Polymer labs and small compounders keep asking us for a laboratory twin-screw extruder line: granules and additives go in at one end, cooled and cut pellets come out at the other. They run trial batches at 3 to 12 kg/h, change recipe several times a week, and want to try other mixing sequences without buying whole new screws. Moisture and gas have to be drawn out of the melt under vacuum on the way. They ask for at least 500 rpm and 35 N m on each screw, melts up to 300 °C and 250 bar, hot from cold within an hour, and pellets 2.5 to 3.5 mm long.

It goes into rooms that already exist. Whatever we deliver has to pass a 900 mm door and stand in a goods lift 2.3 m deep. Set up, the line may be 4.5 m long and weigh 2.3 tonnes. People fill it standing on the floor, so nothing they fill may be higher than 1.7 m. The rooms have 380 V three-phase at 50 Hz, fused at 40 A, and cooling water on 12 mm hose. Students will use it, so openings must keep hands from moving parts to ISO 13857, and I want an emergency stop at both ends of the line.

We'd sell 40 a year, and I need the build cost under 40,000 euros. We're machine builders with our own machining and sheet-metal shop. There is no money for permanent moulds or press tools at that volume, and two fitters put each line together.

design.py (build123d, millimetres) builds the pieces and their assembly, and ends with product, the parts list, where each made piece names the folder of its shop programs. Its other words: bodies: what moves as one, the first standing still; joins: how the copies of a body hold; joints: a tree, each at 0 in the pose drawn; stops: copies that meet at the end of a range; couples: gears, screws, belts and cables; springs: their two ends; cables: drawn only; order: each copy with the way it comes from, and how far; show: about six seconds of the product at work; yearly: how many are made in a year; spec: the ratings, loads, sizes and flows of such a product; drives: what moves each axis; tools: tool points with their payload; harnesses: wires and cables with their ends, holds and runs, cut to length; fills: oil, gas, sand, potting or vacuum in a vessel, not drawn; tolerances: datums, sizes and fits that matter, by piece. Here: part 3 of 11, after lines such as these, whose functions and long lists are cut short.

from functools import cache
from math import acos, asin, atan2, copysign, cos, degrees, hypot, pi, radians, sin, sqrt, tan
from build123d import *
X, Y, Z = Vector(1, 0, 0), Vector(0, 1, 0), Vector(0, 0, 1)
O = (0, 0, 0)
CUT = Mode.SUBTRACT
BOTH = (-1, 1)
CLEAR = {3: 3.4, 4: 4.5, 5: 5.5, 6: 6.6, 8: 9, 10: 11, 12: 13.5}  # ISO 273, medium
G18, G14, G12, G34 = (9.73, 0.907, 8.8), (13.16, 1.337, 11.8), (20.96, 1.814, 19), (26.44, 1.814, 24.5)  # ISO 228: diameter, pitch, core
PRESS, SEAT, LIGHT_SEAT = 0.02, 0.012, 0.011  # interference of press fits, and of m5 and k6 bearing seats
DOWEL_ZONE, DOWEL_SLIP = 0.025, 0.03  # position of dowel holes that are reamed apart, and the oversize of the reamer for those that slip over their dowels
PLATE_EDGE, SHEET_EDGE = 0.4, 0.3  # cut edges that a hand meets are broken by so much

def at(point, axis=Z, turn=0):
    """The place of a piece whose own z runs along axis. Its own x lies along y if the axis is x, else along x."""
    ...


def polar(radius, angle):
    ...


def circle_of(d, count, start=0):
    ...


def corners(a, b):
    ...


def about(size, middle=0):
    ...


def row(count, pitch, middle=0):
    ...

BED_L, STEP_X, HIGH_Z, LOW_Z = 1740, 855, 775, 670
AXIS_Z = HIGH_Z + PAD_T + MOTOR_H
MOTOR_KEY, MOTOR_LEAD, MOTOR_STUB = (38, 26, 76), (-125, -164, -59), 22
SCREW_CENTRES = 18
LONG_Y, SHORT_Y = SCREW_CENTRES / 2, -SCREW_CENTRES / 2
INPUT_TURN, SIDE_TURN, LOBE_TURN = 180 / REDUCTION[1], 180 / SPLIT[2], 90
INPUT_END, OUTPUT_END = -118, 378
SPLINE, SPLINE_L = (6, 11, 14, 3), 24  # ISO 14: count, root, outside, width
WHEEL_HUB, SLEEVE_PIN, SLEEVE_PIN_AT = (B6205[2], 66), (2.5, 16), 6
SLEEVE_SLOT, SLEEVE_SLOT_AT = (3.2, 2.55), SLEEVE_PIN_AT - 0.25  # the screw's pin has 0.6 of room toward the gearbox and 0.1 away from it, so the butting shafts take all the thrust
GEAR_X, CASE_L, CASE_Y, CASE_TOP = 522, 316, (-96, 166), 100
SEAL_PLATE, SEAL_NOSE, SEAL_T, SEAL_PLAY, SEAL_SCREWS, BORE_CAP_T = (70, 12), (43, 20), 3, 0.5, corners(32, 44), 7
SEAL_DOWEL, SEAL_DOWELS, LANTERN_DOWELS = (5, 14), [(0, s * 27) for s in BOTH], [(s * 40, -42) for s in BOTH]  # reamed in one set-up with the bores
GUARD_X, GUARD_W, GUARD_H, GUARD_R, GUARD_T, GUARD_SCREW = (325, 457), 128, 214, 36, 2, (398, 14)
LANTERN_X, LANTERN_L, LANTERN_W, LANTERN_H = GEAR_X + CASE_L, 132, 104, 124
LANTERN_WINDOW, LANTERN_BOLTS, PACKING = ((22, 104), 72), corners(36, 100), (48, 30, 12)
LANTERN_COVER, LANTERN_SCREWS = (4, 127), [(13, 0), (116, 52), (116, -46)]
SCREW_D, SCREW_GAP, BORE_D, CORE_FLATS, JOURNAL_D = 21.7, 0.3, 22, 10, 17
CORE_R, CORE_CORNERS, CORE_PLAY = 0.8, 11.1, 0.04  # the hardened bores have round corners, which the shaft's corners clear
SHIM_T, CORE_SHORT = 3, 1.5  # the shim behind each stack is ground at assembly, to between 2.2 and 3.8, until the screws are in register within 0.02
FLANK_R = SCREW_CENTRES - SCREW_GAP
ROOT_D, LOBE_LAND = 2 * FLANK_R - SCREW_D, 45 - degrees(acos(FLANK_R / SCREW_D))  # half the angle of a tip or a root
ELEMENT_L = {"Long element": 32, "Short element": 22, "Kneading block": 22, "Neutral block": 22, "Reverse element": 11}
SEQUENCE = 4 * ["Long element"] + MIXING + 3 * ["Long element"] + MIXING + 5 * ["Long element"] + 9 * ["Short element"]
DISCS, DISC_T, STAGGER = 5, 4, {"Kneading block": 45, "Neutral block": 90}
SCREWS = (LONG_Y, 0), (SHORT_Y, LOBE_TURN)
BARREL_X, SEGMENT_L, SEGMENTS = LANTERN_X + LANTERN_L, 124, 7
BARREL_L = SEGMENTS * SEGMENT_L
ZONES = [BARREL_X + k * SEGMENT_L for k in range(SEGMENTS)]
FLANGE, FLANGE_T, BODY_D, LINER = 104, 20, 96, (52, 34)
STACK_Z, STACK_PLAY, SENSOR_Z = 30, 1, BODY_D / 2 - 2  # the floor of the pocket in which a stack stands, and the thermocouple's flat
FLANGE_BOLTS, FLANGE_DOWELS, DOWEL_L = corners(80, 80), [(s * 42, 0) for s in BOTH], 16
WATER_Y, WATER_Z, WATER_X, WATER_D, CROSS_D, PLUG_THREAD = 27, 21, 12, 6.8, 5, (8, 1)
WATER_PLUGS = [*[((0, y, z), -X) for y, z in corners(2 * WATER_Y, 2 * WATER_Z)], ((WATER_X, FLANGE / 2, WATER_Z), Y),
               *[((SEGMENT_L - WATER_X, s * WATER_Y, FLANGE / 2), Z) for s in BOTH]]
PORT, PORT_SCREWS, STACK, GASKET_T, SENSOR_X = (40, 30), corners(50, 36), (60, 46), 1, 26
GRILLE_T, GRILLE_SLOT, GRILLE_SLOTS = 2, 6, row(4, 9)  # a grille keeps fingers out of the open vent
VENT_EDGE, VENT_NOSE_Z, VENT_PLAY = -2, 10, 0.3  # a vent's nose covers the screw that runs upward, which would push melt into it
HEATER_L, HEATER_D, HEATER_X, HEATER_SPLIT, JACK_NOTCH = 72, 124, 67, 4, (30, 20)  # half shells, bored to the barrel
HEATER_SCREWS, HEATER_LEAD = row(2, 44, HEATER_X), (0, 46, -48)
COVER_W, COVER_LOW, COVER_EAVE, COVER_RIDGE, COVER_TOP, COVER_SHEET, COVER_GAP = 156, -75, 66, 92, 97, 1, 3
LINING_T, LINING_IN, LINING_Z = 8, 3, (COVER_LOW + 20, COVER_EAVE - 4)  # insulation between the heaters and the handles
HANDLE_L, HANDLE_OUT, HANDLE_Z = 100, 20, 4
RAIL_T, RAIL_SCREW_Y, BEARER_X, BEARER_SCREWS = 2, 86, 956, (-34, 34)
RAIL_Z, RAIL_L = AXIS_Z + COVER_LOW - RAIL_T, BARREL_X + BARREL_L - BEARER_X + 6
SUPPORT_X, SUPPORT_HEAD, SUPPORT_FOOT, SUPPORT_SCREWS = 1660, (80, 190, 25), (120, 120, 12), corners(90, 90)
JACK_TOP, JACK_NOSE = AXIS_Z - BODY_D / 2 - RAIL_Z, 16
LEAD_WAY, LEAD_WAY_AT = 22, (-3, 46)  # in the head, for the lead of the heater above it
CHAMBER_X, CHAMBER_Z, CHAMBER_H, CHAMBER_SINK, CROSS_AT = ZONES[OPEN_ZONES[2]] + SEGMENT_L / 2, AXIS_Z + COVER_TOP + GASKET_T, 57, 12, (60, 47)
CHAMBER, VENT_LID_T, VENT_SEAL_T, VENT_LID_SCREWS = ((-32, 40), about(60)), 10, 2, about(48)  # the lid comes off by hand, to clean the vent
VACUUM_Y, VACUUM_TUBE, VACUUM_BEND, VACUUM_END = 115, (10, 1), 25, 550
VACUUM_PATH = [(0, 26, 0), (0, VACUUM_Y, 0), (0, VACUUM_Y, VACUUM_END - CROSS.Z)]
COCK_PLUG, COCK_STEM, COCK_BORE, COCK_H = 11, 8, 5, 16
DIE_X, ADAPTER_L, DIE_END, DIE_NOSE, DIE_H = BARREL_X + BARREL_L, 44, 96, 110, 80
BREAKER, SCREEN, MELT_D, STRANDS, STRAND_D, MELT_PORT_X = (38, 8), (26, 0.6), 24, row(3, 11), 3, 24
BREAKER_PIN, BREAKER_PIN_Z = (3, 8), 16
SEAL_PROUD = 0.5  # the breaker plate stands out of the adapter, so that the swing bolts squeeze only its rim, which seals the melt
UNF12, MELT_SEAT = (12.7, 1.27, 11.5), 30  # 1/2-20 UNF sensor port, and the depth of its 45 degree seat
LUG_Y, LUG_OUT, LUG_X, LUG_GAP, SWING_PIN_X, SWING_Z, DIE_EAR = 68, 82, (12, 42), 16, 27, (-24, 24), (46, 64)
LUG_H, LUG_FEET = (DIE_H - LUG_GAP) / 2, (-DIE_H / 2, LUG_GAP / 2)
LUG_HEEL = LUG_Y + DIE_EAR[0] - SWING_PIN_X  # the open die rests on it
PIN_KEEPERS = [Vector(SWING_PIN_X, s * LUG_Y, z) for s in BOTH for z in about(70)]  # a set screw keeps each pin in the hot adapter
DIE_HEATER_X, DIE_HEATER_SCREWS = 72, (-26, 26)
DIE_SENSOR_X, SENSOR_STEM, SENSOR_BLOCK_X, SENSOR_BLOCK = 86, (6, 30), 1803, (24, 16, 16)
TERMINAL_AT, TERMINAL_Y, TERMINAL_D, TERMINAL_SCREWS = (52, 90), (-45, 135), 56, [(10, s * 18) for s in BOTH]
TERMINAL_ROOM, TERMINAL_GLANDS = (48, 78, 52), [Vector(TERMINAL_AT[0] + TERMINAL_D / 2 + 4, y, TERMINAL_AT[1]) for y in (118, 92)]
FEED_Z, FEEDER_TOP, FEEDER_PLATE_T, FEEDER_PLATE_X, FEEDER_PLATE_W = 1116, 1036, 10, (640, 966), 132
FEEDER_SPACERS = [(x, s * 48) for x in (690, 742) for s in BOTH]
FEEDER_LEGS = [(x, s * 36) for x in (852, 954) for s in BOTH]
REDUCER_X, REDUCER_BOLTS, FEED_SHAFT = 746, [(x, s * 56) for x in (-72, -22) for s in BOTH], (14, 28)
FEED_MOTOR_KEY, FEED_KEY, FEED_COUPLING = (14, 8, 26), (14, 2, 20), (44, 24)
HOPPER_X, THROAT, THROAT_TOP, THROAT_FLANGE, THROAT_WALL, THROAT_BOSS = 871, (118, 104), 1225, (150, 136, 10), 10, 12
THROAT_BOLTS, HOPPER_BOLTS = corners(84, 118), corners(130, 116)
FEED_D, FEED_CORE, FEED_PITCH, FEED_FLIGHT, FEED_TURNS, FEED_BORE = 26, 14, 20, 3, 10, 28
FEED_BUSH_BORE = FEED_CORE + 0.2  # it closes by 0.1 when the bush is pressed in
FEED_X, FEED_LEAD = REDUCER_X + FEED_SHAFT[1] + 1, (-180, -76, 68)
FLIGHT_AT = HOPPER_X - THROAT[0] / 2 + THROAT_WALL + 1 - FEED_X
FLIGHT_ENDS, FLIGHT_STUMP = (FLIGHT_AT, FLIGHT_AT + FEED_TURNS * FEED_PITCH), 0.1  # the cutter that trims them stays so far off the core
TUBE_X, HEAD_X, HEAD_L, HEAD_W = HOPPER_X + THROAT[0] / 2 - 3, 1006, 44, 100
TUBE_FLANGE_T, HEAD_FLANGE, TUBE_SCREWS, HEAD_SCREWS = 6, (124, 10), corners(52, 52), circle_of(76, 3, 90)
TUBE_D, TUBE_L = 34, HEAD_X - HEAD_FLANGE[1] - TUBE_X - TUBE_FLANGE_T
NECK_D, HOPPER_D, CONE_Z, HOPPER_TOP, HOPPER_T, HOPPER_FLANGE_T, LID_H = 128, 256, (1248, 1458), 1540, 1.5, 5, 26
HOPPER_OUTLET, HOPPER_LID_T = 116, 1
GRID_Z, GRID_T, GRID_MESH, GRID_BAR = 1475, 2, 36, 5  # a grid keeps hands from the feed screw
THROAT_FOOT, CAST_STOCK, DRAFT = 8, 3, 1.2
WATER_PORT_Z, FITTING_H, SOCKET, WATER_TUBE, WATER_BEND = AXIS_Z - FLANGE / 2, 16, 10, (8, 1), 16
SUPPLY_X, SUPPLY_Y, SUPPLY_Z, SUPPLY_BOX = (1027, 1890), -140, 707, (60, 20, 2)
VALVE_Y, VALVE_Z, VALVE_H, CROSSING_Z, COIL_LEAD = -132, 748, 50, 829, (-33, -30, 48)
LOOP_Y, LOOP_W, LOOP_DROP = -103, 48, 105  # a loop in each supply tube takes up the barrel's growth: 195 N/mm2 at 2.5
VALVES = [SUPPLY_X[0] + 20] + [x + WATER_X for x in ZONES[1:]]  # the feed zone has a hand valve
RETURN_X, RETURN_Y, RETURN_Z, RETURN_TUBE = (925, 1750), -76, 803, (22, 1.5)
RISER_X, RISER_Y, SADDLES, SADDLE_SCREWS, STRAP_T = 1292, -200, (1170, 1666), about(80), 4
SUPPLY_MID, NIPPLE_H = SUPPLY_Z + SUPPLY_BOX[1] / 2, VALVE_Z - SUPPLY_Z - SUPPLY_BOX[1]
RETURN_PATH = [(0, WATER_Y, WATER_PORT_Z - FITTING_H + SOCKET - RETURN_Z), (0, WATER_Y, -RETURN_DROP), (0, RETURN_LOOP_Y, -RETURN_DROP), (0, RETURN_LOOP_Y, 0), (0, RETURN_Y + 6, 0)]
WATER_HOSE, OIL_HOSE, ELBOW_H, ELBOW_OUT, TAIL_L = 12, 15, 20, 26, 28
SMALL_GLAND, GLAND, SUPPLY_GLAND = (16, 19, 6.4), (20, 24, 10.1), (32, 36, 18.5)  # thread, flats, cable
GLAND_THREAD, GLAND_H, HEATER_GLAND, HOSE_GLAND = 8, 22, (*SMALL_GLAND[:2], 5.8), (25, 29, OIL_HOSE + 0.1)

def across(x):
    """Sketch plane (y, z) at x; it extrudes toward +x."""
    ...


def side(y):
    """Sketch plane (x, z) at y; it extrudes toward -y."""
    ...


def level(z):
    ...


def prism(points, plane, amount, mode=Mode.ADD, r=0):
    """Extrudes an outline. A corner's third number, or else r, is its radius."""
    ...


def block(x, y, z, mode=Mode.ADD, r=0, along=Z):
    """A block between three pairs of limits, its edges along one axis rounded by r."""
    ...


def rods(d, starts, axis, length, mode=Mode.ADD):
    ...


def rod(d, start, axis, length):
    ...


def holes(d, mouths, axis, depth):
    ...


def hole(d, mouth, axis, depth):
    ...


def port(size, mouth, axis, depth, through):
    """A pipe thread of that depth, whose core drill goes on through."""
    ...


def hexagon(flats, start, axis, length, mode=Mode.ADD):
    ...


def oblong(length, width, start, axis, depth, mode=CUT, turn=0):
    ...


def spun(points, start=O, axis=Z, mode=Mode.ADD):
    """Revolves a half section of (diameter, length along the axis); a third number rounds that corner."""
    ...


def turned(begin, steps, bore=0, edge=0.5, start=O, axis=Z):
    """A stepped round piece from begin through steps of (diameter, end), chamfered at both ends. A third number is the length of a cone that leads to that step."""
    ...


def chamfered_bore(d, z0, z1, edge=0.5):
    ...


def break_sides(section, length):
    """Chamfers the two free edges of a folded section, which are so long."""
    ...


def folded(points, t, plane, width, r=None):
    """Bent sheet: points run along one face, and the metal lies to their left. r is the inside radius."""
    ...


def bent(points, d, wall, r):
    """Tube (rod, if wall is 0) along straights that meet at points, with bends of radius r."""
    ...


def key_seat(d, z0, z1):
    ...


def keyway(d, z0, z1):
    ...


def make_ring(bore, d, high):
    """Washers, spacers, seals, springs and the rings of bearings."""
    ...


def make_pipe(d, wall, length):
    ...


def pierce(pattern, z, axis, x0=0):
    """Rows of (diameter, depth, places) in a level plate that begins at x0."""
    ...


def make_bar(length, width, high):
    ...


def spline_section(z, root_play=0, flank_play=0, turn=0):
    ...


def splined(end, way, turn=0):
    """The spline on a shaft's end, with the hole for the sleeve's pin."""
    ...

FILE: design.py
@cache
def make_sleeve():
    with BuildPart() as part:
        turned(0.1 - SPLINE_L, [(SCREW_CENTRES - 0.4, SPLINE_L - 0.1)])
        chamfered_bore(SPLINE[1], 0.1 - SPLINE_L, SPLINE_L - 0.1, 1)
        extrude(spline_section(-SPLINE_L, 0), 2 * SPLINE_L, mode=CUT)
        hole(SLEEVE_PIN[0], (0, -SCREW_CENTRES / 2, -SLEEVE_PIN_AT), Y, SCREW_CENTRES)
        oblong(*SLEEVE_SLOT, (0, -SCREW_CENTRES / 2, SLEEVE_SLOT_AT), Y, SCREW_CENTRES, turn=90)
    return part.part


@cache
def make_plug(size, flats, cap=None):
    """A pipe plug; with a cap of (diameter, height), a breather or a sight glass."""
    with BuildPart() as part:
        rod(size[0], O, -Z, 10)
        hexagon(flats, O, Z, 7)
        if cap:
            turned(7, [(cap[0], 7 + cap[1])], edge=0.8)
    return part.part


@cache
def make_hose_nipple():
    with BuildPart() as part:
        turned(-10, [(G14[0], 0), (WATER_HOSE, TAIL_L)])
        hexagon(17, O, Z, 7)
        hexagon(17, (0, 0, TAIL_L), -Z, 12)
        hole(8, (0, 0, -10), Z, TAIL_L + 10)
    return part.part


@cache
def make_hose_elbow(hose):
    """A G1/4 elbow with a union nut for a hose, which leaves along x."""
    with BuildPart() as part:
        hexagon(17, O, Z, 11)
        block(about(hose + 1), about(hose + 1), (11, ELBOW_H + hose / 2 + 3), r=2, along=Y)
        rod(hose, (0, 0, ELBOW_H), X, ELBOW_OUT)
        hexagon(hose + 5, (ELBOW_OUT, 0, ELBOW_H), -X, 12)
        rod(G14[0], O, -Z, 10)
        hole(9, (0, 0, -10), Z, ELBOW_H + 15)
        hole(8, (0, 0, ELBOW_H), X, ELBOW_OUT)
    return part.part


def lantern_window():
    """The window is left as cast; it widens both ways from the parting at y = 0."""
    (rear, front), high = LANTERN_WINDOW
    with BuildSketch(side(0)) as sketch:
        with Locations(((rear + front) / 2, 0)):
            RectangleRounded(front - rear, high, 12)
    extrude(sketch.sketch, LANTERN_W, both=True, taper=-2, mode=CUT)


@cache
def make_lantern():
    with BuildPart() as part:
        block((0, LANTERN_L), about(LANTERN_W), about(LANTERN_H))
        lantern_window()
        hole(SEAL_PLATE[0], O, X, SEAL_PLATE[1] + 0.5)
        hole(44, O, X, LANTERN_L / 2)
        oblong(SCREW_CENTRES + JOURNAL_D + 2, JOURNAL_D + 2, (LANTERN_L, 0, 0), -X, LANTERN_L / 2)
        oblong(*PACKING[:2], (LANTERN_L, 0, 0), -X, PACKING[2])
        holes(CLEAR[10], [(0, y, z) for y, z in LANTERN_BOLTS], X, LANTERN_L)
        holes(17, [(LANTERN_L, y, z) for y, z in LANTERN_BOLTS], -X, 20)
        holes(10, [(LANTERN_L, y, z) for y, z in FLANGE_BOLTS], -X, 20)
        holes(8, [(LANTERN_L, y, z) for y, z in FLANGE_DOWELS], -X, DOWEL_L / 2 + 2)
        holes(8 + DOWEL_SLIP, [(0, y, z) for y, z in LANTERN_DOWELS], X, DOWEL_L / 2 + 2)
        for s in BOTH:
            holes(4, [(x, s * LANTERN_W / 2, z) for x, z in LANTERN_SCREWS], Y * -s, 7)
        holes(6, [(x - LANTERN_X, y, LANTERN_H / 2) for x, y in FEEDER_LEGS], -Z, 13)
        holes(6, [(BEARER_X - LANTERN_X, y, -LANTERN_H / 2) for y in BEARER_SCREWS], Z, 16)
    return part.part


@cache
def make_lantern_cover():
    with BuildPart() as part:
        block(LANTERN_COVER, (0, GUARD_T), about(LANTERN_H), r=3, along=Y)
        holes(CLEAR[4], [(x, 0, z) for x, z in LANTERN_SCREWS], Y, GUARD_T)
    return part.part


@cache
def make_packing():
    with BuildPart() as part:
        oblong(*PACKING[:2], O, Z, PACKING[2], Mode.ADD)
        holes(JOURNAL_D, [(y, 0, 0) for y in (LONG_Y, SHORT_Y)], Z, PACKING[2])
    return part.part


# Screws

def lobes(z=0, turn=0):
    """The two-lobed section that wipes its twin: tips, roots, and flanks whose radius is the centre distance."""
    tip, root, half = SCREW_D / 2, ROOT_D / 2, LOBE_LAND
    with BuildSketch(level(z)) as sketch:
        with BuildLine():
            for k, (here, there) in enumerate([(tip, root), (root, tip)] * 2):
                a = turn + 90 * k
                ThreePointArc(polar(here, a - half), polar(here, a), polar(here, a + half))
                RadiusArc(polar(here, a + half), polar(there, a + 90 - half), -FLANK_R)
        make_face()
    return sketch.sketch.face()


def core_bore(length):
    with BuildSketch(level(-1)) as sketch:
        RegularPolygon(CORE_FLATS / 2, 6, major_radius=False)
        fillet(sketch.vertices(), CORE_R)
    extrude(sketch.sketch, length + 2, mode=CUT)


def flank_radius(angle):
    """How far the flank lies from the axis, so many degrees beyond the root's edge."""
    x, y = polar(SCREW_D / 2, angle)
    return sqrt(FLANK_R ** 2 - y ** 2) - x


@cache
def make_conveying_element(length, twist):
    """Two grooves, swept along a helix, leave the lobes' section at every height."""
    lead, tip = 360 * length / abs(twist), SCREW_D / 2
    flank = [(flank_radius(angle), lead * (LOBE_LAND + angle) / 360) for angle in row(5, (45 - LOBE_LAND) / 2, 45 - LOBE_LAND)]
    upper, lower = ([(r, s * z) for r, z in [*flank, (tip + 0.3, flank[-1][1] + 0.1)]] for s in (1, -1))
    with BuildPart() as groove:
        with BuildSketch(Plane.YZ):
            with BuildLine():
                for points in (upper, lower):
                    Spline(*points[:-1])
                Line(lower[0], upper[0])
                Polyline(upper[-2], upper[-1], lower[-1], lower[-2])
            make_face()
        sweep(path=Edge.make_helix(lead, lead, tip, lefthand=twist < 0).rotate(Axis.Z, LOBE_TURN), is_frenet=True)
    with BuildPart() as part:
        rod(SCREW_D, O, Z, length)
        for z in row(5, lead / 2):
            add(Pos(Z=z) * groove.part, mode=CUT)
        core_bore(length)
    return part.part


@cache
def make_kneading_block(length, stagger):
    with BuildPart() as part:
        rod(ROOT_D - 0.2, O, Z, length)
        for k in range(DISCS):
            extrude(lobes(k * (length - DISC_T) / (DISCS - 1), k * stagger), DISC_T, dir=Z)
        core_bore(length)
    return part.part


def element_places(kind):
    starts = [sum(ELEMENT_L[name] for name in SEQUENCE[:k]) for k, name in enumerate(SEQUENCE) if name == kind]
    return [at((BARREL_X + x, y, AXIS_Z), X, turn) for x in starts for y, turn in SCREWS]


@cache
def make_core_shaft():
    tail = GEAR_X + OUTPUT_END - BARREL_X
    with BuildPart() as part:
        turned(tail, [(SPLINE[2], tail + SPLINE_L + 12), (JOURNAL_D - 0.1, -SHIM_T, 4), (CORE_FLATS - 0.1, 0)], edge=1)
        with BuildSketch(level(-SHIM_T)):
            RegularPolygon((CORE_FLATS - CORE_PLAY) / 2, 6, major_radius=False)
            RegularPolygon(CORE_CORNERS / 2, 6, major_radius=False, rotation=30, mode=Mode.INTERSECT)
        extrude(amount=SHIM_T + BARREL_L - CORE_SHORT)
        splined(tail, -1)
        hole(6, (0, 0, BARREL_L), -Z, 18)
    return part.part


def make_register_shim():
    return make_ring(CORE_CORNERS + 0.4, JOURNAL_D - 0.4, SHIM_T)


@cache
def make_screw_tip():  # left-hand thread, which the melt's drag tightens
    with BuildPart() as part:
        spun([(0, -14), (4.6, -14), (6, -13.3), (6, -2), (4.6, -2), (4.6, 0), (ROOT_D, 0), (ROOT_D, 6), (2, 14), (0, 14)])
        for s in BOTH:
            block((s * 5.5, s * 8), about(ROOT_D), (2, 14), CUT)
    return part.part


# Barrel

def port_opening(z0, z1, x=SEGMENT_L / 2):
    block(about(PORT[0], x), about(PORT[1]), (z0, z1), CUT, r=8)


def rear_flange_holes():
    holes(CLEAR[10], [(0, y, z) for y, z in FLANGE_BOLTS], X, FLANGE_T)
    holes(8 + DOWEL_SLIP, [(0, y, z) for y, z in FLANGE_DOWELS], X, DOWEL_L / 2 + 2)


@cache
def make_segment(ported):
    """Water enters under the rear flange, runs four times along the body, and leaves beside the inlet."""
    far = SEGMENT_L - WATER_X
    with BuildPart() as part:
        rod(BODY_D, O, X, SEGMENT_L)
        for x in (0, SEGMENT_L - FLANGE_T):
            block((x, x + FLANGE_T), about(FLANGE), about(FLANGE), r=8, along=X)
        oblong(*LINER, O, X, SEGMENT_L)
        rear_flange_holes()
        holes(10, [(SEGMENT_L, y, z) for y, z in FLANGE_BOLTS], -X, FLANGE_T)
        holes(8, [(SEGMENT_L, y, z) for y, z in FLANGE_DOWELS], -X, DOWEL_L / 2 + 2)
        holes(WATER_D, [(0, y, z) for y, z in corners(2 * WATER_Y, 2 * WATER_Z)], X, far + 4)
        holes(CROSS_D, [(far, s * WATER_Y, FLANGE / 2) for s in BOTH], -Z, FLANGE / 2 + WATER_Z)
        hole(CROSS_D, (WATER_X, FLANGE / 2, WATER_Z), -Y, FLANGE / 2 + WATER_Y)
        holes(CROSS_D, [(WATER_X, s * WATER_Y, -FLANGE / 2) for s in BOTH], Z, FLANGE / 2 - WATER_Z)
        holes(G18[0], [(WATER_X, s * WATER_Y, -FLANGE / 2) for s in BOTH], Z, 12)
        for mouth, out in WATER_PLUGS:
            hole(8, mouth, -out, 11)
        for s in BOTH:
            holes(6, [(x, s * BODY_D / 2, 0) for x in HEATER_SCREWS], Y * -s, 13)
        block((FLANGE_T, 2 * SENSOR_X - FLANGE_T), about(BODY_D), (SENSOR_Z, BODY_D), CUT)
        port((8, 1.25, 6.8), (SENSOR_X, 0, SENSOR_Z), -Z, 12, SENSOR_Z)
        if ported:
            block(about(STACK[0] + STACK_PLAY, SEGMENT_L / 2), about(STACK[1] + STACK_PLAY), (STACK_Z, BODY_D), CUT, r=4.5)
            port_opening(0, STACK_Z)
            holes(5, [(SEGMENT_L / 2 + u, v, STACK_Z) for u, v in PORT_SCREWS], -Z, 11)
    return part.part


@cache
def make_liner(ported):
    with BuildPart() as part:
        oblong(LINER[0] + PRESS, LINER[1] + PRESS, O, X, SEGMENT_L, Mode.ADD)
        for y, _ in SCREWS:
            hole(BORE_D, (0, y, 0), X, SEGMENT_L)
        if ported:
            port_opening(0, STACK_Z)
    return part.part


@cache
def make_barrel_heater(ported):
    with BuildPart() as part:
        rod(HEATER_D, X * -HEATER_L / 2, X, HEATER_L)
        block(about(26), about(12, HEATER_LEAD[1]), (HEATER_LEAD[2], 0), r=3)
        hole(BODY_D, X * -HEATER_L / 2, X, HEATER_L)
        block(about(HEATER_L), (-HEATER_D, HEATER_SPLIT / 2), about(HEATER_D), CUT)
        block(about(JACK_NOTCH[0]), about(JACK_NOTCH[1]), (-HEATER_D, 0), CUT, r=8)
        if ported:
            block(about(HEATER_L), about(STACK[1] + 2 * STACK_PLAY), (0, HEATER_D), CUT)
        holes(CLEAR[6], [(x - HEATER_X, HEATER_D / 2, 0) for x in HEATER_SCREWS], -Y, 20)
        holes(11, [(x - HEATER_X, HEATER_D / 2, 0) for x in HEATER_SCREWS], -Y, 7)
    return part.part


@cache
def make_probe(stem, head=None):
    """A thermocouple whose sprung tip bears on the liner: M8, hexagon, a stem of (diameter, end), and a head of (diameter, end)."""
    with BuildPart() as part:
        turned((LINER[1] + PRESS) / 2 - SENSOR_Z, [(4, -8), (8, 0), stem, *([head] if head else [])])
        hexagon(10, O, Z, 7)
    return part.part


@cache
def make_melt_sensor(stem, head, needle=0):
    """A 1/2-20 UNF melt sensor. It seals on its cone, with its tip flush with the passage; a thermocouple's needle stands in the melt.
    The hexagon is at the outer end of the rigid stem, where a spanner swings clear of the die.
    """
    with BuildPart() as part:
        turned(-MELT_SEAT - 5.6, [(7.8, -MELT_SEAT - 0.1), (10.5, -23, 1.35), (UNF12[0], 3), stem, head], edge=0.3)
        hexagon(16, (0, 0, stem[1] - 16), Z, 12)
        if needle:
            rod(3, (0, 0, -MELT_SEAT), -Z, needle)
    return part.part


@cache
def make_port_gasket():
    with BuildPart() as part:
        block(about(STACK[0]), about(STACK[1]), (0, GASKET_T), r=4)
        port_opening(0, GASKET_T, 0)
        holes(CLEAR[5], [(u, v, 0) for u, v in PORT_SCREWS], Z, GASKET_T)
    return part.part


@cache
def make_port_stack():
    high = COVER_TOP - STACK_Z - GASKET_T
    with BuildPart() as part:
        block(about(STACK[0]), about(STACK[1]), (0, high), r=4)
        port_opening(0, high, 0)
        holes(CLEAR[5], [(u, v, 0) for u, v in PORT_SCREWS], Z, high)
    return part.part


@cache
def make_vent_stack():
    axis = -STACK_Z - GASKET_T
    with BuildPart() as part:
        block(about(PORT[0] - VENT_PLAY), about(PORT[1] - VENT_PLAY), (axis + VENT_NOSE_Z, 0), r=8)
        block(about(PORT[0]), (VENT_EDGE, PORT[1]), (axis, 0), CUT)
        hole(BORE_D + VENT_PLAY, (-PORT[0] / 2, SHORT_Y, axis), X, PORT[0])
        block(about(STACK[0]), about(STACK[1]), (0, COVER_TOP + axis), r=4)
        block(about(PORT[0]), (VENT_EDGE, PORT[1] / 2), (0, COVER_TOP + axis), CUT, r=8)
        holes(CLEAR[5], [(u, v, 0) for u, v in PORT_SCREWS], Z, COVER_TOP + axis)
    return part.part


@cache
def make_vent_grille():
    with BuildPart() as part:
        block(about(STACK[0]), about(STACK[1]), (0, GRILLE_T), r=4)
        for x in GRILLE_SLOTS:
            oblong(PORT[1], GRILLE_SLOT, (x, 0, 0), Z, GRILLE_T, turn=90)
        holes(CLEAR[5], [(u, v, 0) for u, v in PORT_SCREWS], Z, GRILLE_T)
    return part.part


@cache
def make_vacuum_chamber():
    with BuildPart() as part:
        block(*CHAMBER, (0, CHAMBER_H), r=8)
        port_opening(0, CHAMBER_H, 0)
        holes(5, [(0, y, CHAMBER_H) for y in VENT_LID_SCREWS], -Z, 13)
        hole(G14[0], (40, 0, CROSS_AT[1]), -X, 15)
        hole(9, (0, 0, CROSS_AT[1]), X, 40)
        holes(CLEAR[5], [(u, v, 0) for u, v in PORT_SCREWS], Z, CHAMBER_H)
        holes(10, [(u, v, CHAMBER_H) for u, v in PORT_SCREWS], -Z, CHAMBER_SINK)
    return part.part


@cache
def make_vent_lid():
    with BuildPart() as part:
        block(*CHAMBER, (0, VENT_LID_T), r=8)
        hole(G34[0], O, Z, VENT_LID_T)
        holes(CLEAR[5], [(0, y, 0) for y in VENT_LID_SCREWS], Z, VENT_LID_T)
    return part.part


@cache
def make_vent_seal():
    with BuildPart() as part:
        block(*CHAMBER, (0, VENT_SEAL_T), r=8)
        port_opening(0, VENT_SEAL_T, 0)
        holes(CLEAR[5], [(0, y, 0) for y in VENT_LID_SCREWS], Z, VENT_SEAL_T)
    return part.part


@cache
def make_cross_fitting():
    with BuildPart() as part:
        block(about(24), about(36), (-12, 22), r=4)
        rod(G14[0], O, -X, 30)
        hexagon(19, (-12, 0, 0), -X, 8)
        hexagon(19, (0, 18, 0), Y, 14)
        hole(8, (4, 0, 0), -X, 34)
        hole(7, (0, -18, 0), Y, 50)
        hole(6, O, Z, 22)
        hole(10, (0, 32, 0), -Y, 6)
        hole(G14[0], (0, 0, 22), -Z, 11)
        hole(G14[0], (0, -18, 0), Y, 11)
    return part.part


@cache
def make_gauge():
    with BuildPart() as part:
        rod(G14[0], (0, 0, -10), Z, 36)
        hexagon(14, O, Z, 10)
        turned(-10, [(42, 8), (45, 13)], edge=1, start=(0, 0, 43), axis=-Y)
        hole(37, (0, -13, 43), Y, 1.5)
    return part.part


def cock_seat(centre, up):
    rod(COCK_PLUG + 4, centre, up, COCK_H)
    hole(COCK_PLUG + 0.04, Vector(centre) + up * (COCK_H - 4), -up, COCK_H + 2)
    hole(COCK_STEM + 0.04, centre, up, COCK_H)


@cache
def make_bleed_cock():
    with BuildPart() as part:
        rod(G14[0], (0, 10, 0), -Y, 10)
        hexagon(20, O, -Y, 32)
        cock_seat((0, -16, 0), Z)
        hole(COCK_BORE, (0, 10, 0), -Y, 42)
        bent([(0, -32, 0), (0, -46, 0), (0, -46, -44)], 11, 2, 11)
    return part.part


@cache
def make_cock_lever(length):
    """The lever with its plug, whose passage lies along the lever."""
    with BuildPart() as part:
        turned(-COCK_H - 6, [(COCK_PLUG, -4.1), (COCK_STEM, 2)], edge=0)
        hole(COCK_BORE, (-COCK_PLUG / 2, 0, -COCK_H), X, COCK_PLUG)
        prism([(-7, 0.2), (12, 0.2), (22, 7), (length, 4), (length, 9), (21, 11), (11, 4), (-7, 4)], side(6), 12)
    return part.part


@cache
def make_vacuum_pipe():
    with BuildPart() as part:
        bent(VACUUM_PATH, *VACUUM_TUBE, VACUUM_BEND)
    return part.part


def cover_outline(inset=0):
    w, ridge, lean = COVER_W / 2 - inset, COVER_RIDGE / 2, 0.4 * inset
    return [(w, COVER_LOW), (w, COVER_EAVE - lean), (ridge - lean, COVER_TOP - inset), (lean - ridge, COVER_TOP - inset), (-w, COVER_EAVE - lean), (-w, COVER_LOW)]


def folded_barrel_cover(segments=1, ported=False, probed=False):
    length = segments * SEGMENT_L
    with BuildPart() as part:
        folded(cover_outline(), COVER_SHEET, across(COVER_GAP / 2), length - COVER_GAP, 2)
        holes(CLEAR[4], [(x, -COVER_W / 2, HANDLE_Z) for x in about(HANDLE_L, length / 2)], Y, COVER_SHEET)
        if ported:
            block(about(STACK[0] + 3, length - SEGMENT_L / 2), about(STACK[1] + 3), (0, COVER_TOP), CUT, r=4)
        if probed:
            hole(14, (SENSOR_X, 0, 0), Z, COVER_TOP)
    return part.part


@cache
def make_barrel_cover(segments=1, ported=False, probed=False):
    with BuildPart() as part:
        add(folded_barrel_cover(segments, ported, probed))
        first, *_, last = part.edges().group_by(Axis.X)
        chamfer([edge for edge in first + last if edge.center().Z > COVER_LOW + COVER_SHEET], SHEET_EDGE)
    return part.part


@cache
def make_cover_lining(segments=1):
    """It fits either wall of a cover; the holes clear the handle's screws."""
    with BuildPart() as part:
        block(about(segments * SEGMENT_L - 2 * LINING_IN), about(LINING_T), LINING_Z, r=4, along=Y)
        holes(9, [(x, -LINING_T / 2, HANDLE_Z) for x in about(HANDLE_L)], Y, LINING_T)
    return part.part


@cache
def make_cover_end():
    with BuildPart() as part:
        prism(cover_outline(COVER_SHEET), across(0), COVER_SHEET, r=2)
        block((0, COVER_SHEET), about(COVER_W), (COVER_LOW, COVER_LOW + 20), CUT)
        block((0, COVER_SHEET), about(FLANGE + 4), (COVER_LOW, FLANGE / 2 + 2), CUT)
    return part.part


@cache
def make_cover_handle():
    with BuildPart() as part:
        bent([(-HANDLE_L / 2, 0, 0), (-HANDLE_L / 2, 0, HANDLE_OUT), (HANDLE_L / 2, 0, HANDLE_OUT), (HANDLE_L / 2, 0, 0)], 8, 0, 9)
        holes(4, [(x, 0, 0) for x in about(HANDLE_L)], Z, 9)
    return part.part


def folded_cover_rail(hand):
    heel = COVER_W / 2 - COVER_SHEET - 2 * RAIL_T
    section = [(heel, 16), (heel, 0), (RAIL_SCREW_Y + 7, 0)]
    with BuildPart() as part:
        folded([(hand * y, z) for y, z in section[::hand]], RAIL_T, across(-8), RAIL_L)
        holes(CLEAR[4], [(x - BEARER_X, hand * RAIL_SCREW_Y, 0) for x in [BEARER_X, SUPPORT_X] + [SENSOR_BLOCK_X] * (hand < 0)], Z, RAIL_T)
    return part.part


@cache
def make_cover_rail(hand):
    with BuildPart() as part:
        add(folded_cover_rail(hand))
        break_sides(part, RAIL_L)
    return part.part


@cache
def make_rail_bearer():
    rise = AXIS_Z - LANTERN_H / 2 - RAIL_Z
    with BuildPart() as part:
        block(about(16), about(2 * RAIL_SCREW_Y + 14), (-8, 0))
        block(about(16), about(90), (0, rise))
        holes(CLEAR[6], [(0, y, -8) for y in BEARER_SCREWS], Z, rise + 8)
        holes(4, [(0, s * RAIL_SCREW_Y, 0) for s in BOTH], -Z, 8)
    return part.part


@cache
def make_support_foot():
    length, width, t = SUPPORT_FOOT
    with BuildPart() as part:
        block(about(length), about(width), (0, t), r=8)
        holes(CLEAR[8], [(u, v, 0) for u, v in SUPPORT_SCREWS], Z, t)
    return part.part


def make_support_post():
    return make_pipe(60, 5, RAIL_Z - SUPPORT_HEAD[2] - LOW_Z - SUPPORT_FOOT[2])


@cache
def make_support_head():
    length, width, t = SUPPORT_HEAD
    with BuildPart() as part:
        block(about(length), about(width), (-t, 0), r=4)
        hole(20, O, -Z, t)
        hole(LEAD_WAY, (*LEAD_WAY_AT, 0), -Z, t)
        holes(4, [(0, s * RAIL_SCREW_Y, 0) for s in BOTH], -Z, 10)
    return part.part


@cache
def make_support_jack():  # it stands between two heaters, and the barrel slides on it as it grows
    with BuildPart() as part:
        turned(-30, [(20, JACK_TOP - JACK_NOSE), (16.4, JACK_TOP)], edge=1.8)
        for s in BOTH:
            block((s * 7, s * 10), about(20), (JACK_TOP - 12, JACK_TOP), CUT)
    return part.part


# Die

def melt_taper(sections):
    """Lofts the melt passage through sections of (x, width, height)."""
    faces = []
    for x, width, high in sections:
        with BuildSketch(across(x)) as sketch:
            SlotOverall(width, high)
        faces.append(sketch.sketch.face())
    loft(faces, ruled=True, mode=CUT)

@cache
def make_die_adapter():
    edge, face, (rear, front) = FLANGE / 2, ADAPTER_L - SEAL_PROUD, LUG_X
    lug = [(rear, edge, 0), (front, edge, 0), (front, LUG_OUT - 2, 9), (rear + 9, LUG_HEEL, 0), (rear, LUG_HEEL, 0)]
    with BuildPart() as part:
        block((0, face), about(FLANGE), about(FLANGE), r=8, along=X)
        for s in BOTH:
            for foot, z in zip(LUG_FEET, SWING_Z):
                prism([(x, s * y, r) for x, y, r in lug], level(foot), LUG_H)
                block(LUG_X, (s * edge, s * LUG_HEEL), about(12.4, z), CUT)
        holes(10, [(SWING_PIN_X, s * LUG_Y, -edge) for s in BOTH], Z, FLANGE)
        holes(5, PIN_KEEPERS, -X, SWING_PIN_X - rear)
        melt_taper([(0, BORE_D + SCREW_CENTRES, BORE_D), (14, BORE_D + SCREW_CENTRES - 4, BORE_D), (ADAPTER_L - BREAKER[1], MELT_D - 1, BORE_D)])
        hole(BREAKER[0], (ADAPTER_L, 0, 0), -X, BREAKER[1])
        hole(BREAKER_PIN[0], (ADAPTER_L - BREAKER[1], 0, BREAKER_PIN_Z), -X, BREAKER_PIN[1] / 2 + 1)
        rear_flange_holes()
        holes(17, [(FLANGE_T, y, z) for y, z in FLANGE_BOLTS], X, ADAPTER_L)
        for out in (Y, -Z):  # 1/2-20 UNF sensor ports
            spun([(0, 0), (UNF12[0], 0), (UNF12[0], 26), (UNF12[2], 26), (UNF12[2], MELT_SEAT - 1), (10, MELT_SEAT - 1), (8, MELT_SEAT), (8, edge - 6), (0, edge - 6)],
                 X * MELT_PORT_X + out * edge, -out, CUT)
        holes(5, [(x, y, edge) for x, y in TERMINAL_SCREWS], -Z, 16)
    return part.part


@cache
def make_breaker_plate():
    with BuildPart() as part:
        turned(0, [(BREAKER[0] - 0.05, BREAKER[1])])
        holes(3, [(u, v, 0) for u, v in [(0, 0), *circle_of(9, 6), *circle_of(18, 12, 15)]], Z, BREAKER[1])
        hole(BREAKER_PIN[0] + 0.1, (0, BREAKER_PIN_Z, 0), Z, BREAKER_PIN[1] / 2 + 1)
        hole(SCREEN[0], O, Z, SCREEN[1])
    return part.part


@cache
def make_screen():
    d, t = SCREEN
    with BuildPart() as part:
        with BuildSketch():
            Circle(d / 2 - 0.05)
            with Locations(*[(u, v) for u in row(7, 3.5) for v in row(7, 3.5) if hypot(u, v) < BORE_D / 2]):
                Rectangle(3, 3, mode=CUT)
        extrude(amount=t)
    return part.part


@cache
def make_strand_die():
    edge, high = FLANGE / 2, DIE_H / 2
    with BuildPart() as part:
        prism([(ADAPTER_L, -high), (DIE_END, -high), (DIE_NOSE, -12), (DIE_NOSE, 12), (DIE_END, high), (ADAPTER_L, high)], side(edge), FLANGE)
        block(DIE_EAR, (-LUG_OUT, -edge), about(DIE_H))
        for z in SWING_Z:
            oblong(2 * (LUG_OUT - LUG_Y) + 10, 11, (DIE_EAR[0], -LUG_OUT, z), X, DIE_EAR[1] - DIE_EAR[0])
        for foot in LUG_FEET:
            block(DIE_EAR, (edge, LUG_OUT), (foot, foot + LUG_H))
        holes(10.2, [(DIE_EAR[0], LUG_Y, z) for z in SWING_Z], X, DIE_EAR[1] - DIE_EAR[0])
        melt_taper([(ADAPTER_L, MELT_D + 6, BORE_D), (DIE_NOSE - 12, MELT_D + 4, 6)])
        port((8, 1.25, 6.8), (DIE_SENSOR_X, -edge, 0), Y, 12, SENSOR_Z - LINER[1] / 2)
        holes(STRAND_D, [(DIE_NOSE, y, 0) for y in STRANDS], -X, 13)
        for s in BOTH:
            holes(5, [(DIE_HEATER_X, y, s * high) for y in DIE_HEATER_SCREWS], Z * -s, 12)
    return part.part


@cache
def make_swing_bolt():
    with BuildPart() as part:
        rod(10, O, X, 55)
        turned(-6, [(20, 6)], edge=1.5)
        hole(10.1, (0, 0, -6), Z, 12)
    return part.part


@cache
def make_collar_nut():
    with BuildPart() as part:
        hexagon(16, O, Z, 15)
        turned(0, [(22, 4)], edge=0)
        hole(10, O, Z, 15)
    return part.part


@cache
def make_die_heater():
    with BuildPart() as part:
        block(about(44), about(90), (0, 12), r=4)
        holes(CLEAR[5], [(0, y, 0) for y in DIE_HEATER_SCREWS], Z, 12)
    return part.part


@cache
def make_terminal_housing():
    x, z = TERMINAL_AT
    with BuildPart() as part:
        turned(TERMINAL_Y[0], [(TERMINAL_D, TERMINAL_Y[1])], edge=5, start=(x, 0, z), axis=Y)
        block((3, ADAPTER_L - 2), about(56), (FLANGE / 2, FLANGE / 2 + 4), r=3)
        block((30, ADAPTER_L - 2), about(40), (FLANGE / 2, z))
        holes(CLEAR[5], [(u, v, FLANGE / 2) for u, v in TERMINAL_SCREWS], Z, 4)
        hole(32, (x, TERMINAL_Y[0], z), Y, 14)
        rods(SMALL_GLAND[0] + 6, TERMINAL_GLANDS, -X, GLAND_THREAD)
        hole(TERMINAL_ROOM[0], (x, TERMINAL_ROOM[1], z), Y, TERMINAL_ROOM[2])
        holes(SMALL_GLAND[0], TERMINAL_GLANDS, -X, 2 * GLAND_THREAD)
    return part.part


@cache
def make_heater_plug():
    with BuildPart() as part:
        spun([(0, -12), (32, -12), (32, 0), (64, 0, 4), (64, 22, 6), (44, 24), (36, 42, 6), (0, 42)])
        holes(8, [(u, v, 0) for u, v in circle_of(68, 10)], Z, 24)
    return part.part


# Feeder

def small_motor(d, rear, front, axis=X, start=O):
    """A finned motor frame of diameter d along an axis, with its fan cowl at the rear."""
    cowl = rear + 0.6 * d
    with BuildSketch(Plane(at(Vector(start) + axis * cowl, axis))) as fins:
        with PolarLocations(d / 2 - 8, 20):
            Rectangle(14, 3)
        Circle(d / 2 - 10)
    extrude(fins.sketch, front - cowl - 12)
    spun([(0, rear), (d, rear, d / 7), (d, cowl), (0, cowl)], start, axis)
    spun([(0, front - 12), (d - 1, front - 12), (d - 1, front, 5), (0, front)], start, axis)


@cache
def make_feeder_plate():
    with BuildPart() as part:
        block([x - HOPPER_X for x in FEEDER_PLATE_X], about(FEEDER_PLATE_W), (-FEEDER_PLATE_T, 0), r=6)
        pierce([(CLEAR[6], FEEDER_PLATE_T, FEEDER_SPACERS + FEEDER_LEGS), (11, 6.5, FEEDER_SPACERS + FEEDER_LEGS),
                (6, FEEDER_PLATE_T, [(REDUCER_X + x, y) for x, y in REDUCER_BOLTS] + [(HOPPER_X + x, y) for x, y in THROAT_BOLTS])], 0, -Z, HOPPER_X)
    return part.part


@cache
def make_feed_motor():
    foot = FEEDER_TOP - FEED_Z
    with BuildPart() as part:
        small_motor(124, -319, -128)
        spun([(0, -130), (100, -130), (104, -118), (142, -116, 2), (142, -100), (136, -100), (136, -98), (142, -98), (142, -82, 2), (112, -80), (108, -40),
              (140, -38, 3), (140, -20, 3), (84, -16), (60, 0), (0, 0)], axis=X)
        rods(9, [(-82, y, z) for y, z in circle_of(124, 6)], X, 68)
        block((-84, -10), about(130), (foot, foot + 8), r=6)
        block((-78, -18), about(60), (foot, -40))
        block((-208, -140), (-62, 8), (40, 88), r=6)
        block((-211, -137), (-65, 11), (88, 94), r=8)
        turned(0, [(20, 16)], edge=2, start=FEED_LEAD, axis=Y)
        holes(CLEAR[6], [(x, y, foot) for x, y in REDUCER_BOLTS], Z, 8)
        hole(FEED_SHAFT[0] + 0.2, O, -X, MOTOR_STUB)
    return part.part


@cache
def make_feed_coupling():
    d, half = FEED_COUPLING
    with BuildPart() as part:
        turned(-half, [(d, half)], FEED_SHAFT[0], 1)
        keyway(FEED_SHAFT[0], -half, half)
        holes(6, [(0, 0, s * half / 2) for s in BOTH], X, d / 2)
    return part.part


def crowned(length, width, z0, z1, r, mode=Mode.ADD):
    """A block whose ends have draft from a parting at y = 0."""
    less = width / 2 * tan(radians(DRAFT))
    half = [(length / 2 - less, -width / 2, r), (length / 2, 0), (length / 2 - less, width / 2, r)]
    prism(half + [(-p[0], -p[1], *p[2:]) for p in half], level(z0), z1 - z0, mode)


@cache
def throat_casting():
    """The outside as cast, with stock on the flange and under the foot."""
    (length, width), (wide, deep, t) = THROAT, THROAT_FLANGE
    foot, top, slope = FEEDER_TOP - FEED_Z, THROAT_TOP - FEED_Z, tan(radians(DRAFT))
    half = [(0, foot - CAST_STOCK - deep / 2 * slope), (deep / 2, foot - CAST_STOCK), (deep / 2, top + CAST_STOCK), (0, top + CAST_STOCK + deep / 2 * slope)]
    with BuildPart() as part:
        crowned(length, FEEDER_PLATE_W, foot - 2 * CAST_STOCK, 0, 5)
        crowned(wide, deep, 0, top + 2 * CAST_STOCK, 6)
        waist = [(0, foot + THROAT_FOOT + 1 + deep * slope), (deep, foot + THROAT_FOOT + 1), (deep, top - t + deep / 2 * slope), (0, top - t - deep / 2 * slope)]
        prism(waist + [(-y, z) for y, z in waist[2:0:-1]], across(-wide), 2 * wide, CUT)
        crowned(length, width, foot, top, 5)
        prism(half + [(-y, z) for y, z in half[2:0:-1]], across(-wide), 2 * wide, Mode.INTERSECT)
        spun([(0, 0), (46, 0), (46, length / 2 + THROAT_BOSS + 2), (0, length / 2 + THROAT_BOSS + CAST_STOCK)], axis=-X)
    return part.part


@cache
def throat_cores(prints=0):
    """The trough and the hollow under it; prints is how far each core stands out of the casting."""
    length, inner = THROAT[0] - 2 * THROAT_WALL, THROAT[1] / 2 - 7
    foot, top = FEEDER_TOP - FEED_Z - 2 * CAST_STOCK - prints, THROAT_TOP - FEED_Z + 2 * CAST_STOCK + prints
    with BuildPart() as trough:
        prism([(inner, top), (inner, 60, 20), (FEED_BORE / 2 - 6, -10, 8), (6 - FEED_BORE / 2, -10, 8), (-inner, 60, 20), (-inner, top)], across(-length / 2), length)
        fillet(trough.edges().filter_by(Plane.YZ).filter_by_position(Axis.Z, foot, top - 1), 3)
    with BuildPart() as hollow:
        prism([(inner - 2, foot), (inner - 2, 36, 4), (14, -20, 16), (-14, -20, 16), (2 - inner, 36, 4), (2 - inner, foot)], across(-length / 2), length - 3)
        fillet(hollow.edges().filter_by(Plane.YZ).filter_by_position(Axis.Z, foot + 1, top), 3)
    return trough.part, hollow.part


@cache
def make_feed_throat():
    length, width = THROAT
    foot, top, seat = FEEDER_TOP - FEED_Z, THROAT_TOP - FEED_Z, TUBE_X - HOPPER_X
    with BuildPart() as part:
        add(throat_casting())
        add(throat_cores(), mode=CUT)
        block(about(2 * length), about(2 * width), (foot, top), Mode.INTERSECT)
        block((seat, length), about(2 * width), (foot, 40), CUT)
        hole(50, (-length / 2 - THROAT_BOSS, 0, 0), -X, 2 * CAST_STOCK)
        spun([(0, top), (HOPPER_OUTLET, top), (HOPPER_OUTLET - 28, top - 14), (0, top - 14)], mode=CUT)
        hole(FEED_BORE, (length / 2, 0, 0), -X, length - THROAT_WALL)
        hole(22, O, -X, length)
        holes(CLEAR[6], [(x, y, foot) for x, y in THROAT_BOLTS], Z, THROAT_FOOT)
        for s in BOTH:
            block(about(2 * length), (s * (width / 2 + 0.5), s * width), (foot + THROAT_FOOT, 0), CUT)
        holes(6, [(x, y, top) for x, y in HOPPER_BOLTS], -Z, 2 * THROAT_FLANGE[2])
        holes(5, [(seat, y, z) for y, z in TUBE_SCREWS], -X, 2 * THROAT_WALL - 6)
    return part.part


@cache
def make_feed_screw():
    half = 180 * FEED_FLIGHT / FEED_PITCH
    with BuildSketch() as flight:
        with BuildLine():
            for d in (FEED_CORE - 2, FEED_D):
                CenterArc((0, 0), d / 2, 90 - half, 2 * half)
            for s in BOTH:
                Line(polar(FEED_CORE / 2 - 1, 90 + s * half), polar(FEED_D / 2, 90 + s * half))
        make_face()
    turn = Solid.extrude_linear_with_rotation(flight.sketch.face(), O, Z * FEED_PITCH, 360)
    with BuildPart() as part:
        turned(0, [(FEED_CORE, FLIGHT_AT + FEED_TURNS * FEED_PITCH + 2)])
        key_seat(*FEED_KEY)
        with Locations(*[(0, 0, FLIGHT_AT + k * FEED_PITCH) for k in range(FEED_TURNS)]):
            add(turn)
        for s, z in zip(BOTH, FLIGHT_ENDS):  # the flight's ends are cut back to a land
            block((0, -s * FEED_D), (FEED_CORE / 2 + FLIGHT_STUMP, FEED_D), about(2 * FEED_FLIGHT, z), CUT)
    return part.part


def make_feeder_spacer():
    return make_ring(CLEAR[6], 16, FEEDER_TOP - FEEDER_PLATE_T - AXIS_Z - CASE_TOP)


def make_feeder_leg():
    return make_ring(CLEAR[6], 12, FEEDER_TOP - FEEDER_PLATE_T - AXIS_Z - LANTERN_H / 2)


def make_feed_bush():
    return make_ring(FEED_BUSH_BORE, 22 + 4 * PRESS, THROAT_BOSS + THROAT_WALL)


def make_feed_tube():
    return make_ring(FEED_BORE, TUBE_D, TUBE_L)


def make_tube_web():
    return make_bar(TUBE_L, 6, 44)


@cache
def make_tube_flange():
    with BuildPart() as part:
        block(about(68), (-66, 34), (0, TUBE_FLANGE_T), r=6)
        hole(FEED_BORE, O, Z, TUBE_FLANGE_T)
        holes(CLEAR[5], [(u, v, 0) for u, v in TUBE_SCREWS], Z, TUBE_FLANGE_T)
    return part.part


@cache
def make_head_flange():
    with BuildPart() as part:
        turned(0, [HEAD_FLANGE], FEED_BORE, 1)
        holes(CLEAR[5], [(u, v, 0) for u, v in HEAD_SCREWS], Z, HEAD_FLANGE[1])
    return part.part


@cache
def make_discharge_head():
    foot, w, drop = AXIS_Z + COVER_TOP - FEED_Z, HEAD_W / 2, BARREL_X + SEGMENT_L / 2 - HEAD_X
    with BuildPart() as part:
        prism([(30, foot + 7), (w, -42, 20), (w, 56, w - 1), (-w, 56, w - 1), (-w, -42, 20), (-30, foot + 7)], across(0), HEAD_L)
        block(about(PORT[0] - 4, drop), about(PORT[1] - 2), (foot + 0.5, foot + 7), r=8)
        hole(24, (drop, 0, 0), -Z, -foot)
        hole(FEED_BORE, O, X, HEAD_L - 4)
        holes(5, [(0, y, z) for y, z in HEAD_SCREWS], X, 14)
    return part.part


@cache
def make_hopper_flange():
    with BuildPart() as part:
        block(about(THROAT_FLANGE[0]), about(THROAT_FLANGE[1]), (0, HOPPER_FLANGE_T), r=6)
        hole(HOPPER_OUTLET, O, Z, HOPPER_FLANGE_T)
        holes(CLEAR[6], [(x, y, 0) for x, y in HOPPER_BOLTS], Z, HOPPER_FLANGE_T)
    return part.part


@cache
def make_hopper():
    low, high, top = (z - THROAT_TOP - HOPPER_FLANGE_T for z in (*CONE_Z, HOPPER_TOP))
    t = HOPPER_T
    rise = t * tan(atan2(HOPPER_D - NECK_D, 2 * (high - low)) / 2)
    with BuildPart() as part:
        spun([(HOPPER_OUTLET, 0), (NECK_D, 0, 3 * t), (NECK_D, low, 10), (HOPPER_D, high, 20 + t), (HOPPER_D, top),
              (HOPPER_D - 2 * t, top), (HOPPER_D - 2 * t, high + rise, 20), (NECK_D - 2 * t, low + rise, 10 + t), (NECK_D - 2 * t, t, 2 * t), (HOPPER_OUTLET, t)])
    return part.part


@cache
def make_hopper_grid():
    radius, pitch = HOPPER_D / 2 - HOPPER_T, GRID_MESH + GRID_BAR
    with BuildPart() as part:
        with BuildSketch():
            Circle(radius)
            with Locations(*[(x, y) for x in row(5, pitch) for y in row(5, pitch) if hypot(x, y) < radius - 0.75 * GRID_MESH]):
                RectangleRounded(GRID_MESH, GRID_MESH, 3, mode=CUT)
        extrude(amount=GRID_T)
    return part.part


@cache
def make_hopper_lid():
    t = HOPPER_LID_T
    bore = HOPPER_D + 4 * t
    with BuildPart() as part:
        spun([(0, 0), (bore, 0, 2 * t), (bore, LID_H), (bore + 2 * t, LID_H), (bore + 2 * t, -t, 3 * t), (0, -t)])
    return part.part


# Barrel cooling and services

@cache
def make_tube_fitting():
    with BuildPart() as part:
        turned(-8, [(G18[0], 0), (12, FITTING_H)], edge=0)
        for z in (0, FITTING_H - 7):
            hexagon(14, (0, 0, z), Z, 6)
        hole(5, (0, 0, -8), Z, FITTING_H)
        hole(WATER_TUBE[0], (0, 0, FITTING_H), -Z, SOCKET)
    return part.part


def supply_path(zone):
    shift, end = VALVES[zone] - ZONES[zone] - WATER_X, VALVE_Z + VALVE_H - SOCKET - CROSSING_Z
    loop = [(0, LOOP_Y, 0), (0, LOOP_Y, -LOOP_DROP), (LOOP_W, LOOP_Y, -LOOP_DROP), (LOOP_W, LOOP_Y, 0)] if zone else []
    return [(0, -WATER_Y, WATER_PORT_Z - FITTING_H + SOCKET - CROSSING_Z), (0, -WATER_Y, 0), *loop, (shift, VALVE_Y, 0), (shift, VALVE_Y, end)]


@cache
def make_supply_tube(zone):
    with BuildPart() as part:
        bent(supply_path(zone), *WATER_TUBE, WATER_BEND)
    return part.part


@cache
def make_return_tube():
    with BuildPart() as part:
        bent(RETURN_PATH, *WATER_TUBE, WATER_BEND)
    return part.part


@cache
def make_return_manifold():
    d, wall = RETURN_TUBE
    with BuildPart() as part:
        turned(0, [(d, RETURN_X[1] - RETURN_X[0])], d - 2 * wall, 0)
        holes(WATER_TUBE[0] + 0.1, [(0, 0, x + WATER_X - RETURN_X[0]) for x in ZONES], X, d)
    return part.part


@cache
def make_end_cap():
    with BuildPart() as part:
        turned(-14, [(RETURN_TUBE[0] + 3, 2)])
        hole(RETURN_TUBE[0] + 0.1, O, -Z, 14)
    return part.part


@cache
def make_return_elbow():
    with BuildPart() as part:
        block(about(28), about(28), about(28), r=10, along=Y)
        for way in (X, -Z):
            rod(27, O, way, 20)
            hexagon(32, way * 18, way, 16)
        for way in (X, -Z):
            hole(RETURN_TUBE[0], way * 16, way, 18)
        hole(18, (-9, 0, 0), X, 26)
        hole(16, O, -Z, 17)
    return part.part


@cache
def make_supply_manifold():
    width, high, wall = SUPPLY_BOX
    with BuildPart() as part:
        block((0, SUPPLY_X[1] - SUPPLY_X[0]), about(width), (0, high), r=3, along=X)
        block((0, SUPPLY_X[1] - SUPPLY_X[0]), about(width - 2 * wall), (wall, high - wall), CUT, r=1, along=X)
        holes(8, [(x - SUPPLY_X[0], VALVE_Y - SUPPLY_Y, high) for x in VALVES], -Z, wall)
        hole(8, (RISER_X - SUPPLY_X[0], -width / 2, high / 2), Y, wall)
    return part.part


@cache
def make_manifold_cap(drain):
    with BuildPart() as part:
        block(about(SUPPLY_BOX[0]), about(SUPPLY_BOX[1]), (0, 2), r=3)
        if drain:
            hole(8, O, Z, 2)
    return part.part


@cache
def make_weld_nipple(high=NIPPLE_H):
    with BuildPart() as part:
        turned(0, [(14, high), (G14[2] - 0.6, high + 2), (G14[0], high + 9)], 8, 0.8)
    return part.part


def valve_body(socket=WATER_TUBE[0], high=VALVE_H):
    """A G1/4 socket at z = 0 and a compression end at the top."""
    hexagon(20, O, Z, 12)
    block(about(24), about(24), (12, high - 14), r=4)
    hexagon(socket + 8, (0, 0, high - 14), Z, 14)
    hole(G14[0], O, Z, 10)
    hole(COCK_BORE, O, Z, high)
    hole(socket, (0, 0, high), -Z, SOCKET)


@cache
def make_valve_body():
    with BuildPart() as part:
        valve_body()
        rod(10, (0, -12, 24), -Y, 42)
    return part.part


@cache
def make_valve_coil():
    with BuildPart() as part:
        block(about(34), (-48, -12), (6, 44), r=7, along=Y)
        block((-46, -17), (-44, -16), (10, 38), r=3, along=X)
        rod(15, COIL_LEAD, -Z, 14)
        hole(10, (0, -12, 24), -Y, 42)
    return part.part


@cache
def make_hand_valve(socket=WATER_TUBE[0]):
    with BuildPart() as part:
        valve_body(socket)
        cock_seat((0, 0, 24), -Y)
        hole(COCK_BORE, O, Z, VALVE_H)
    return part.part
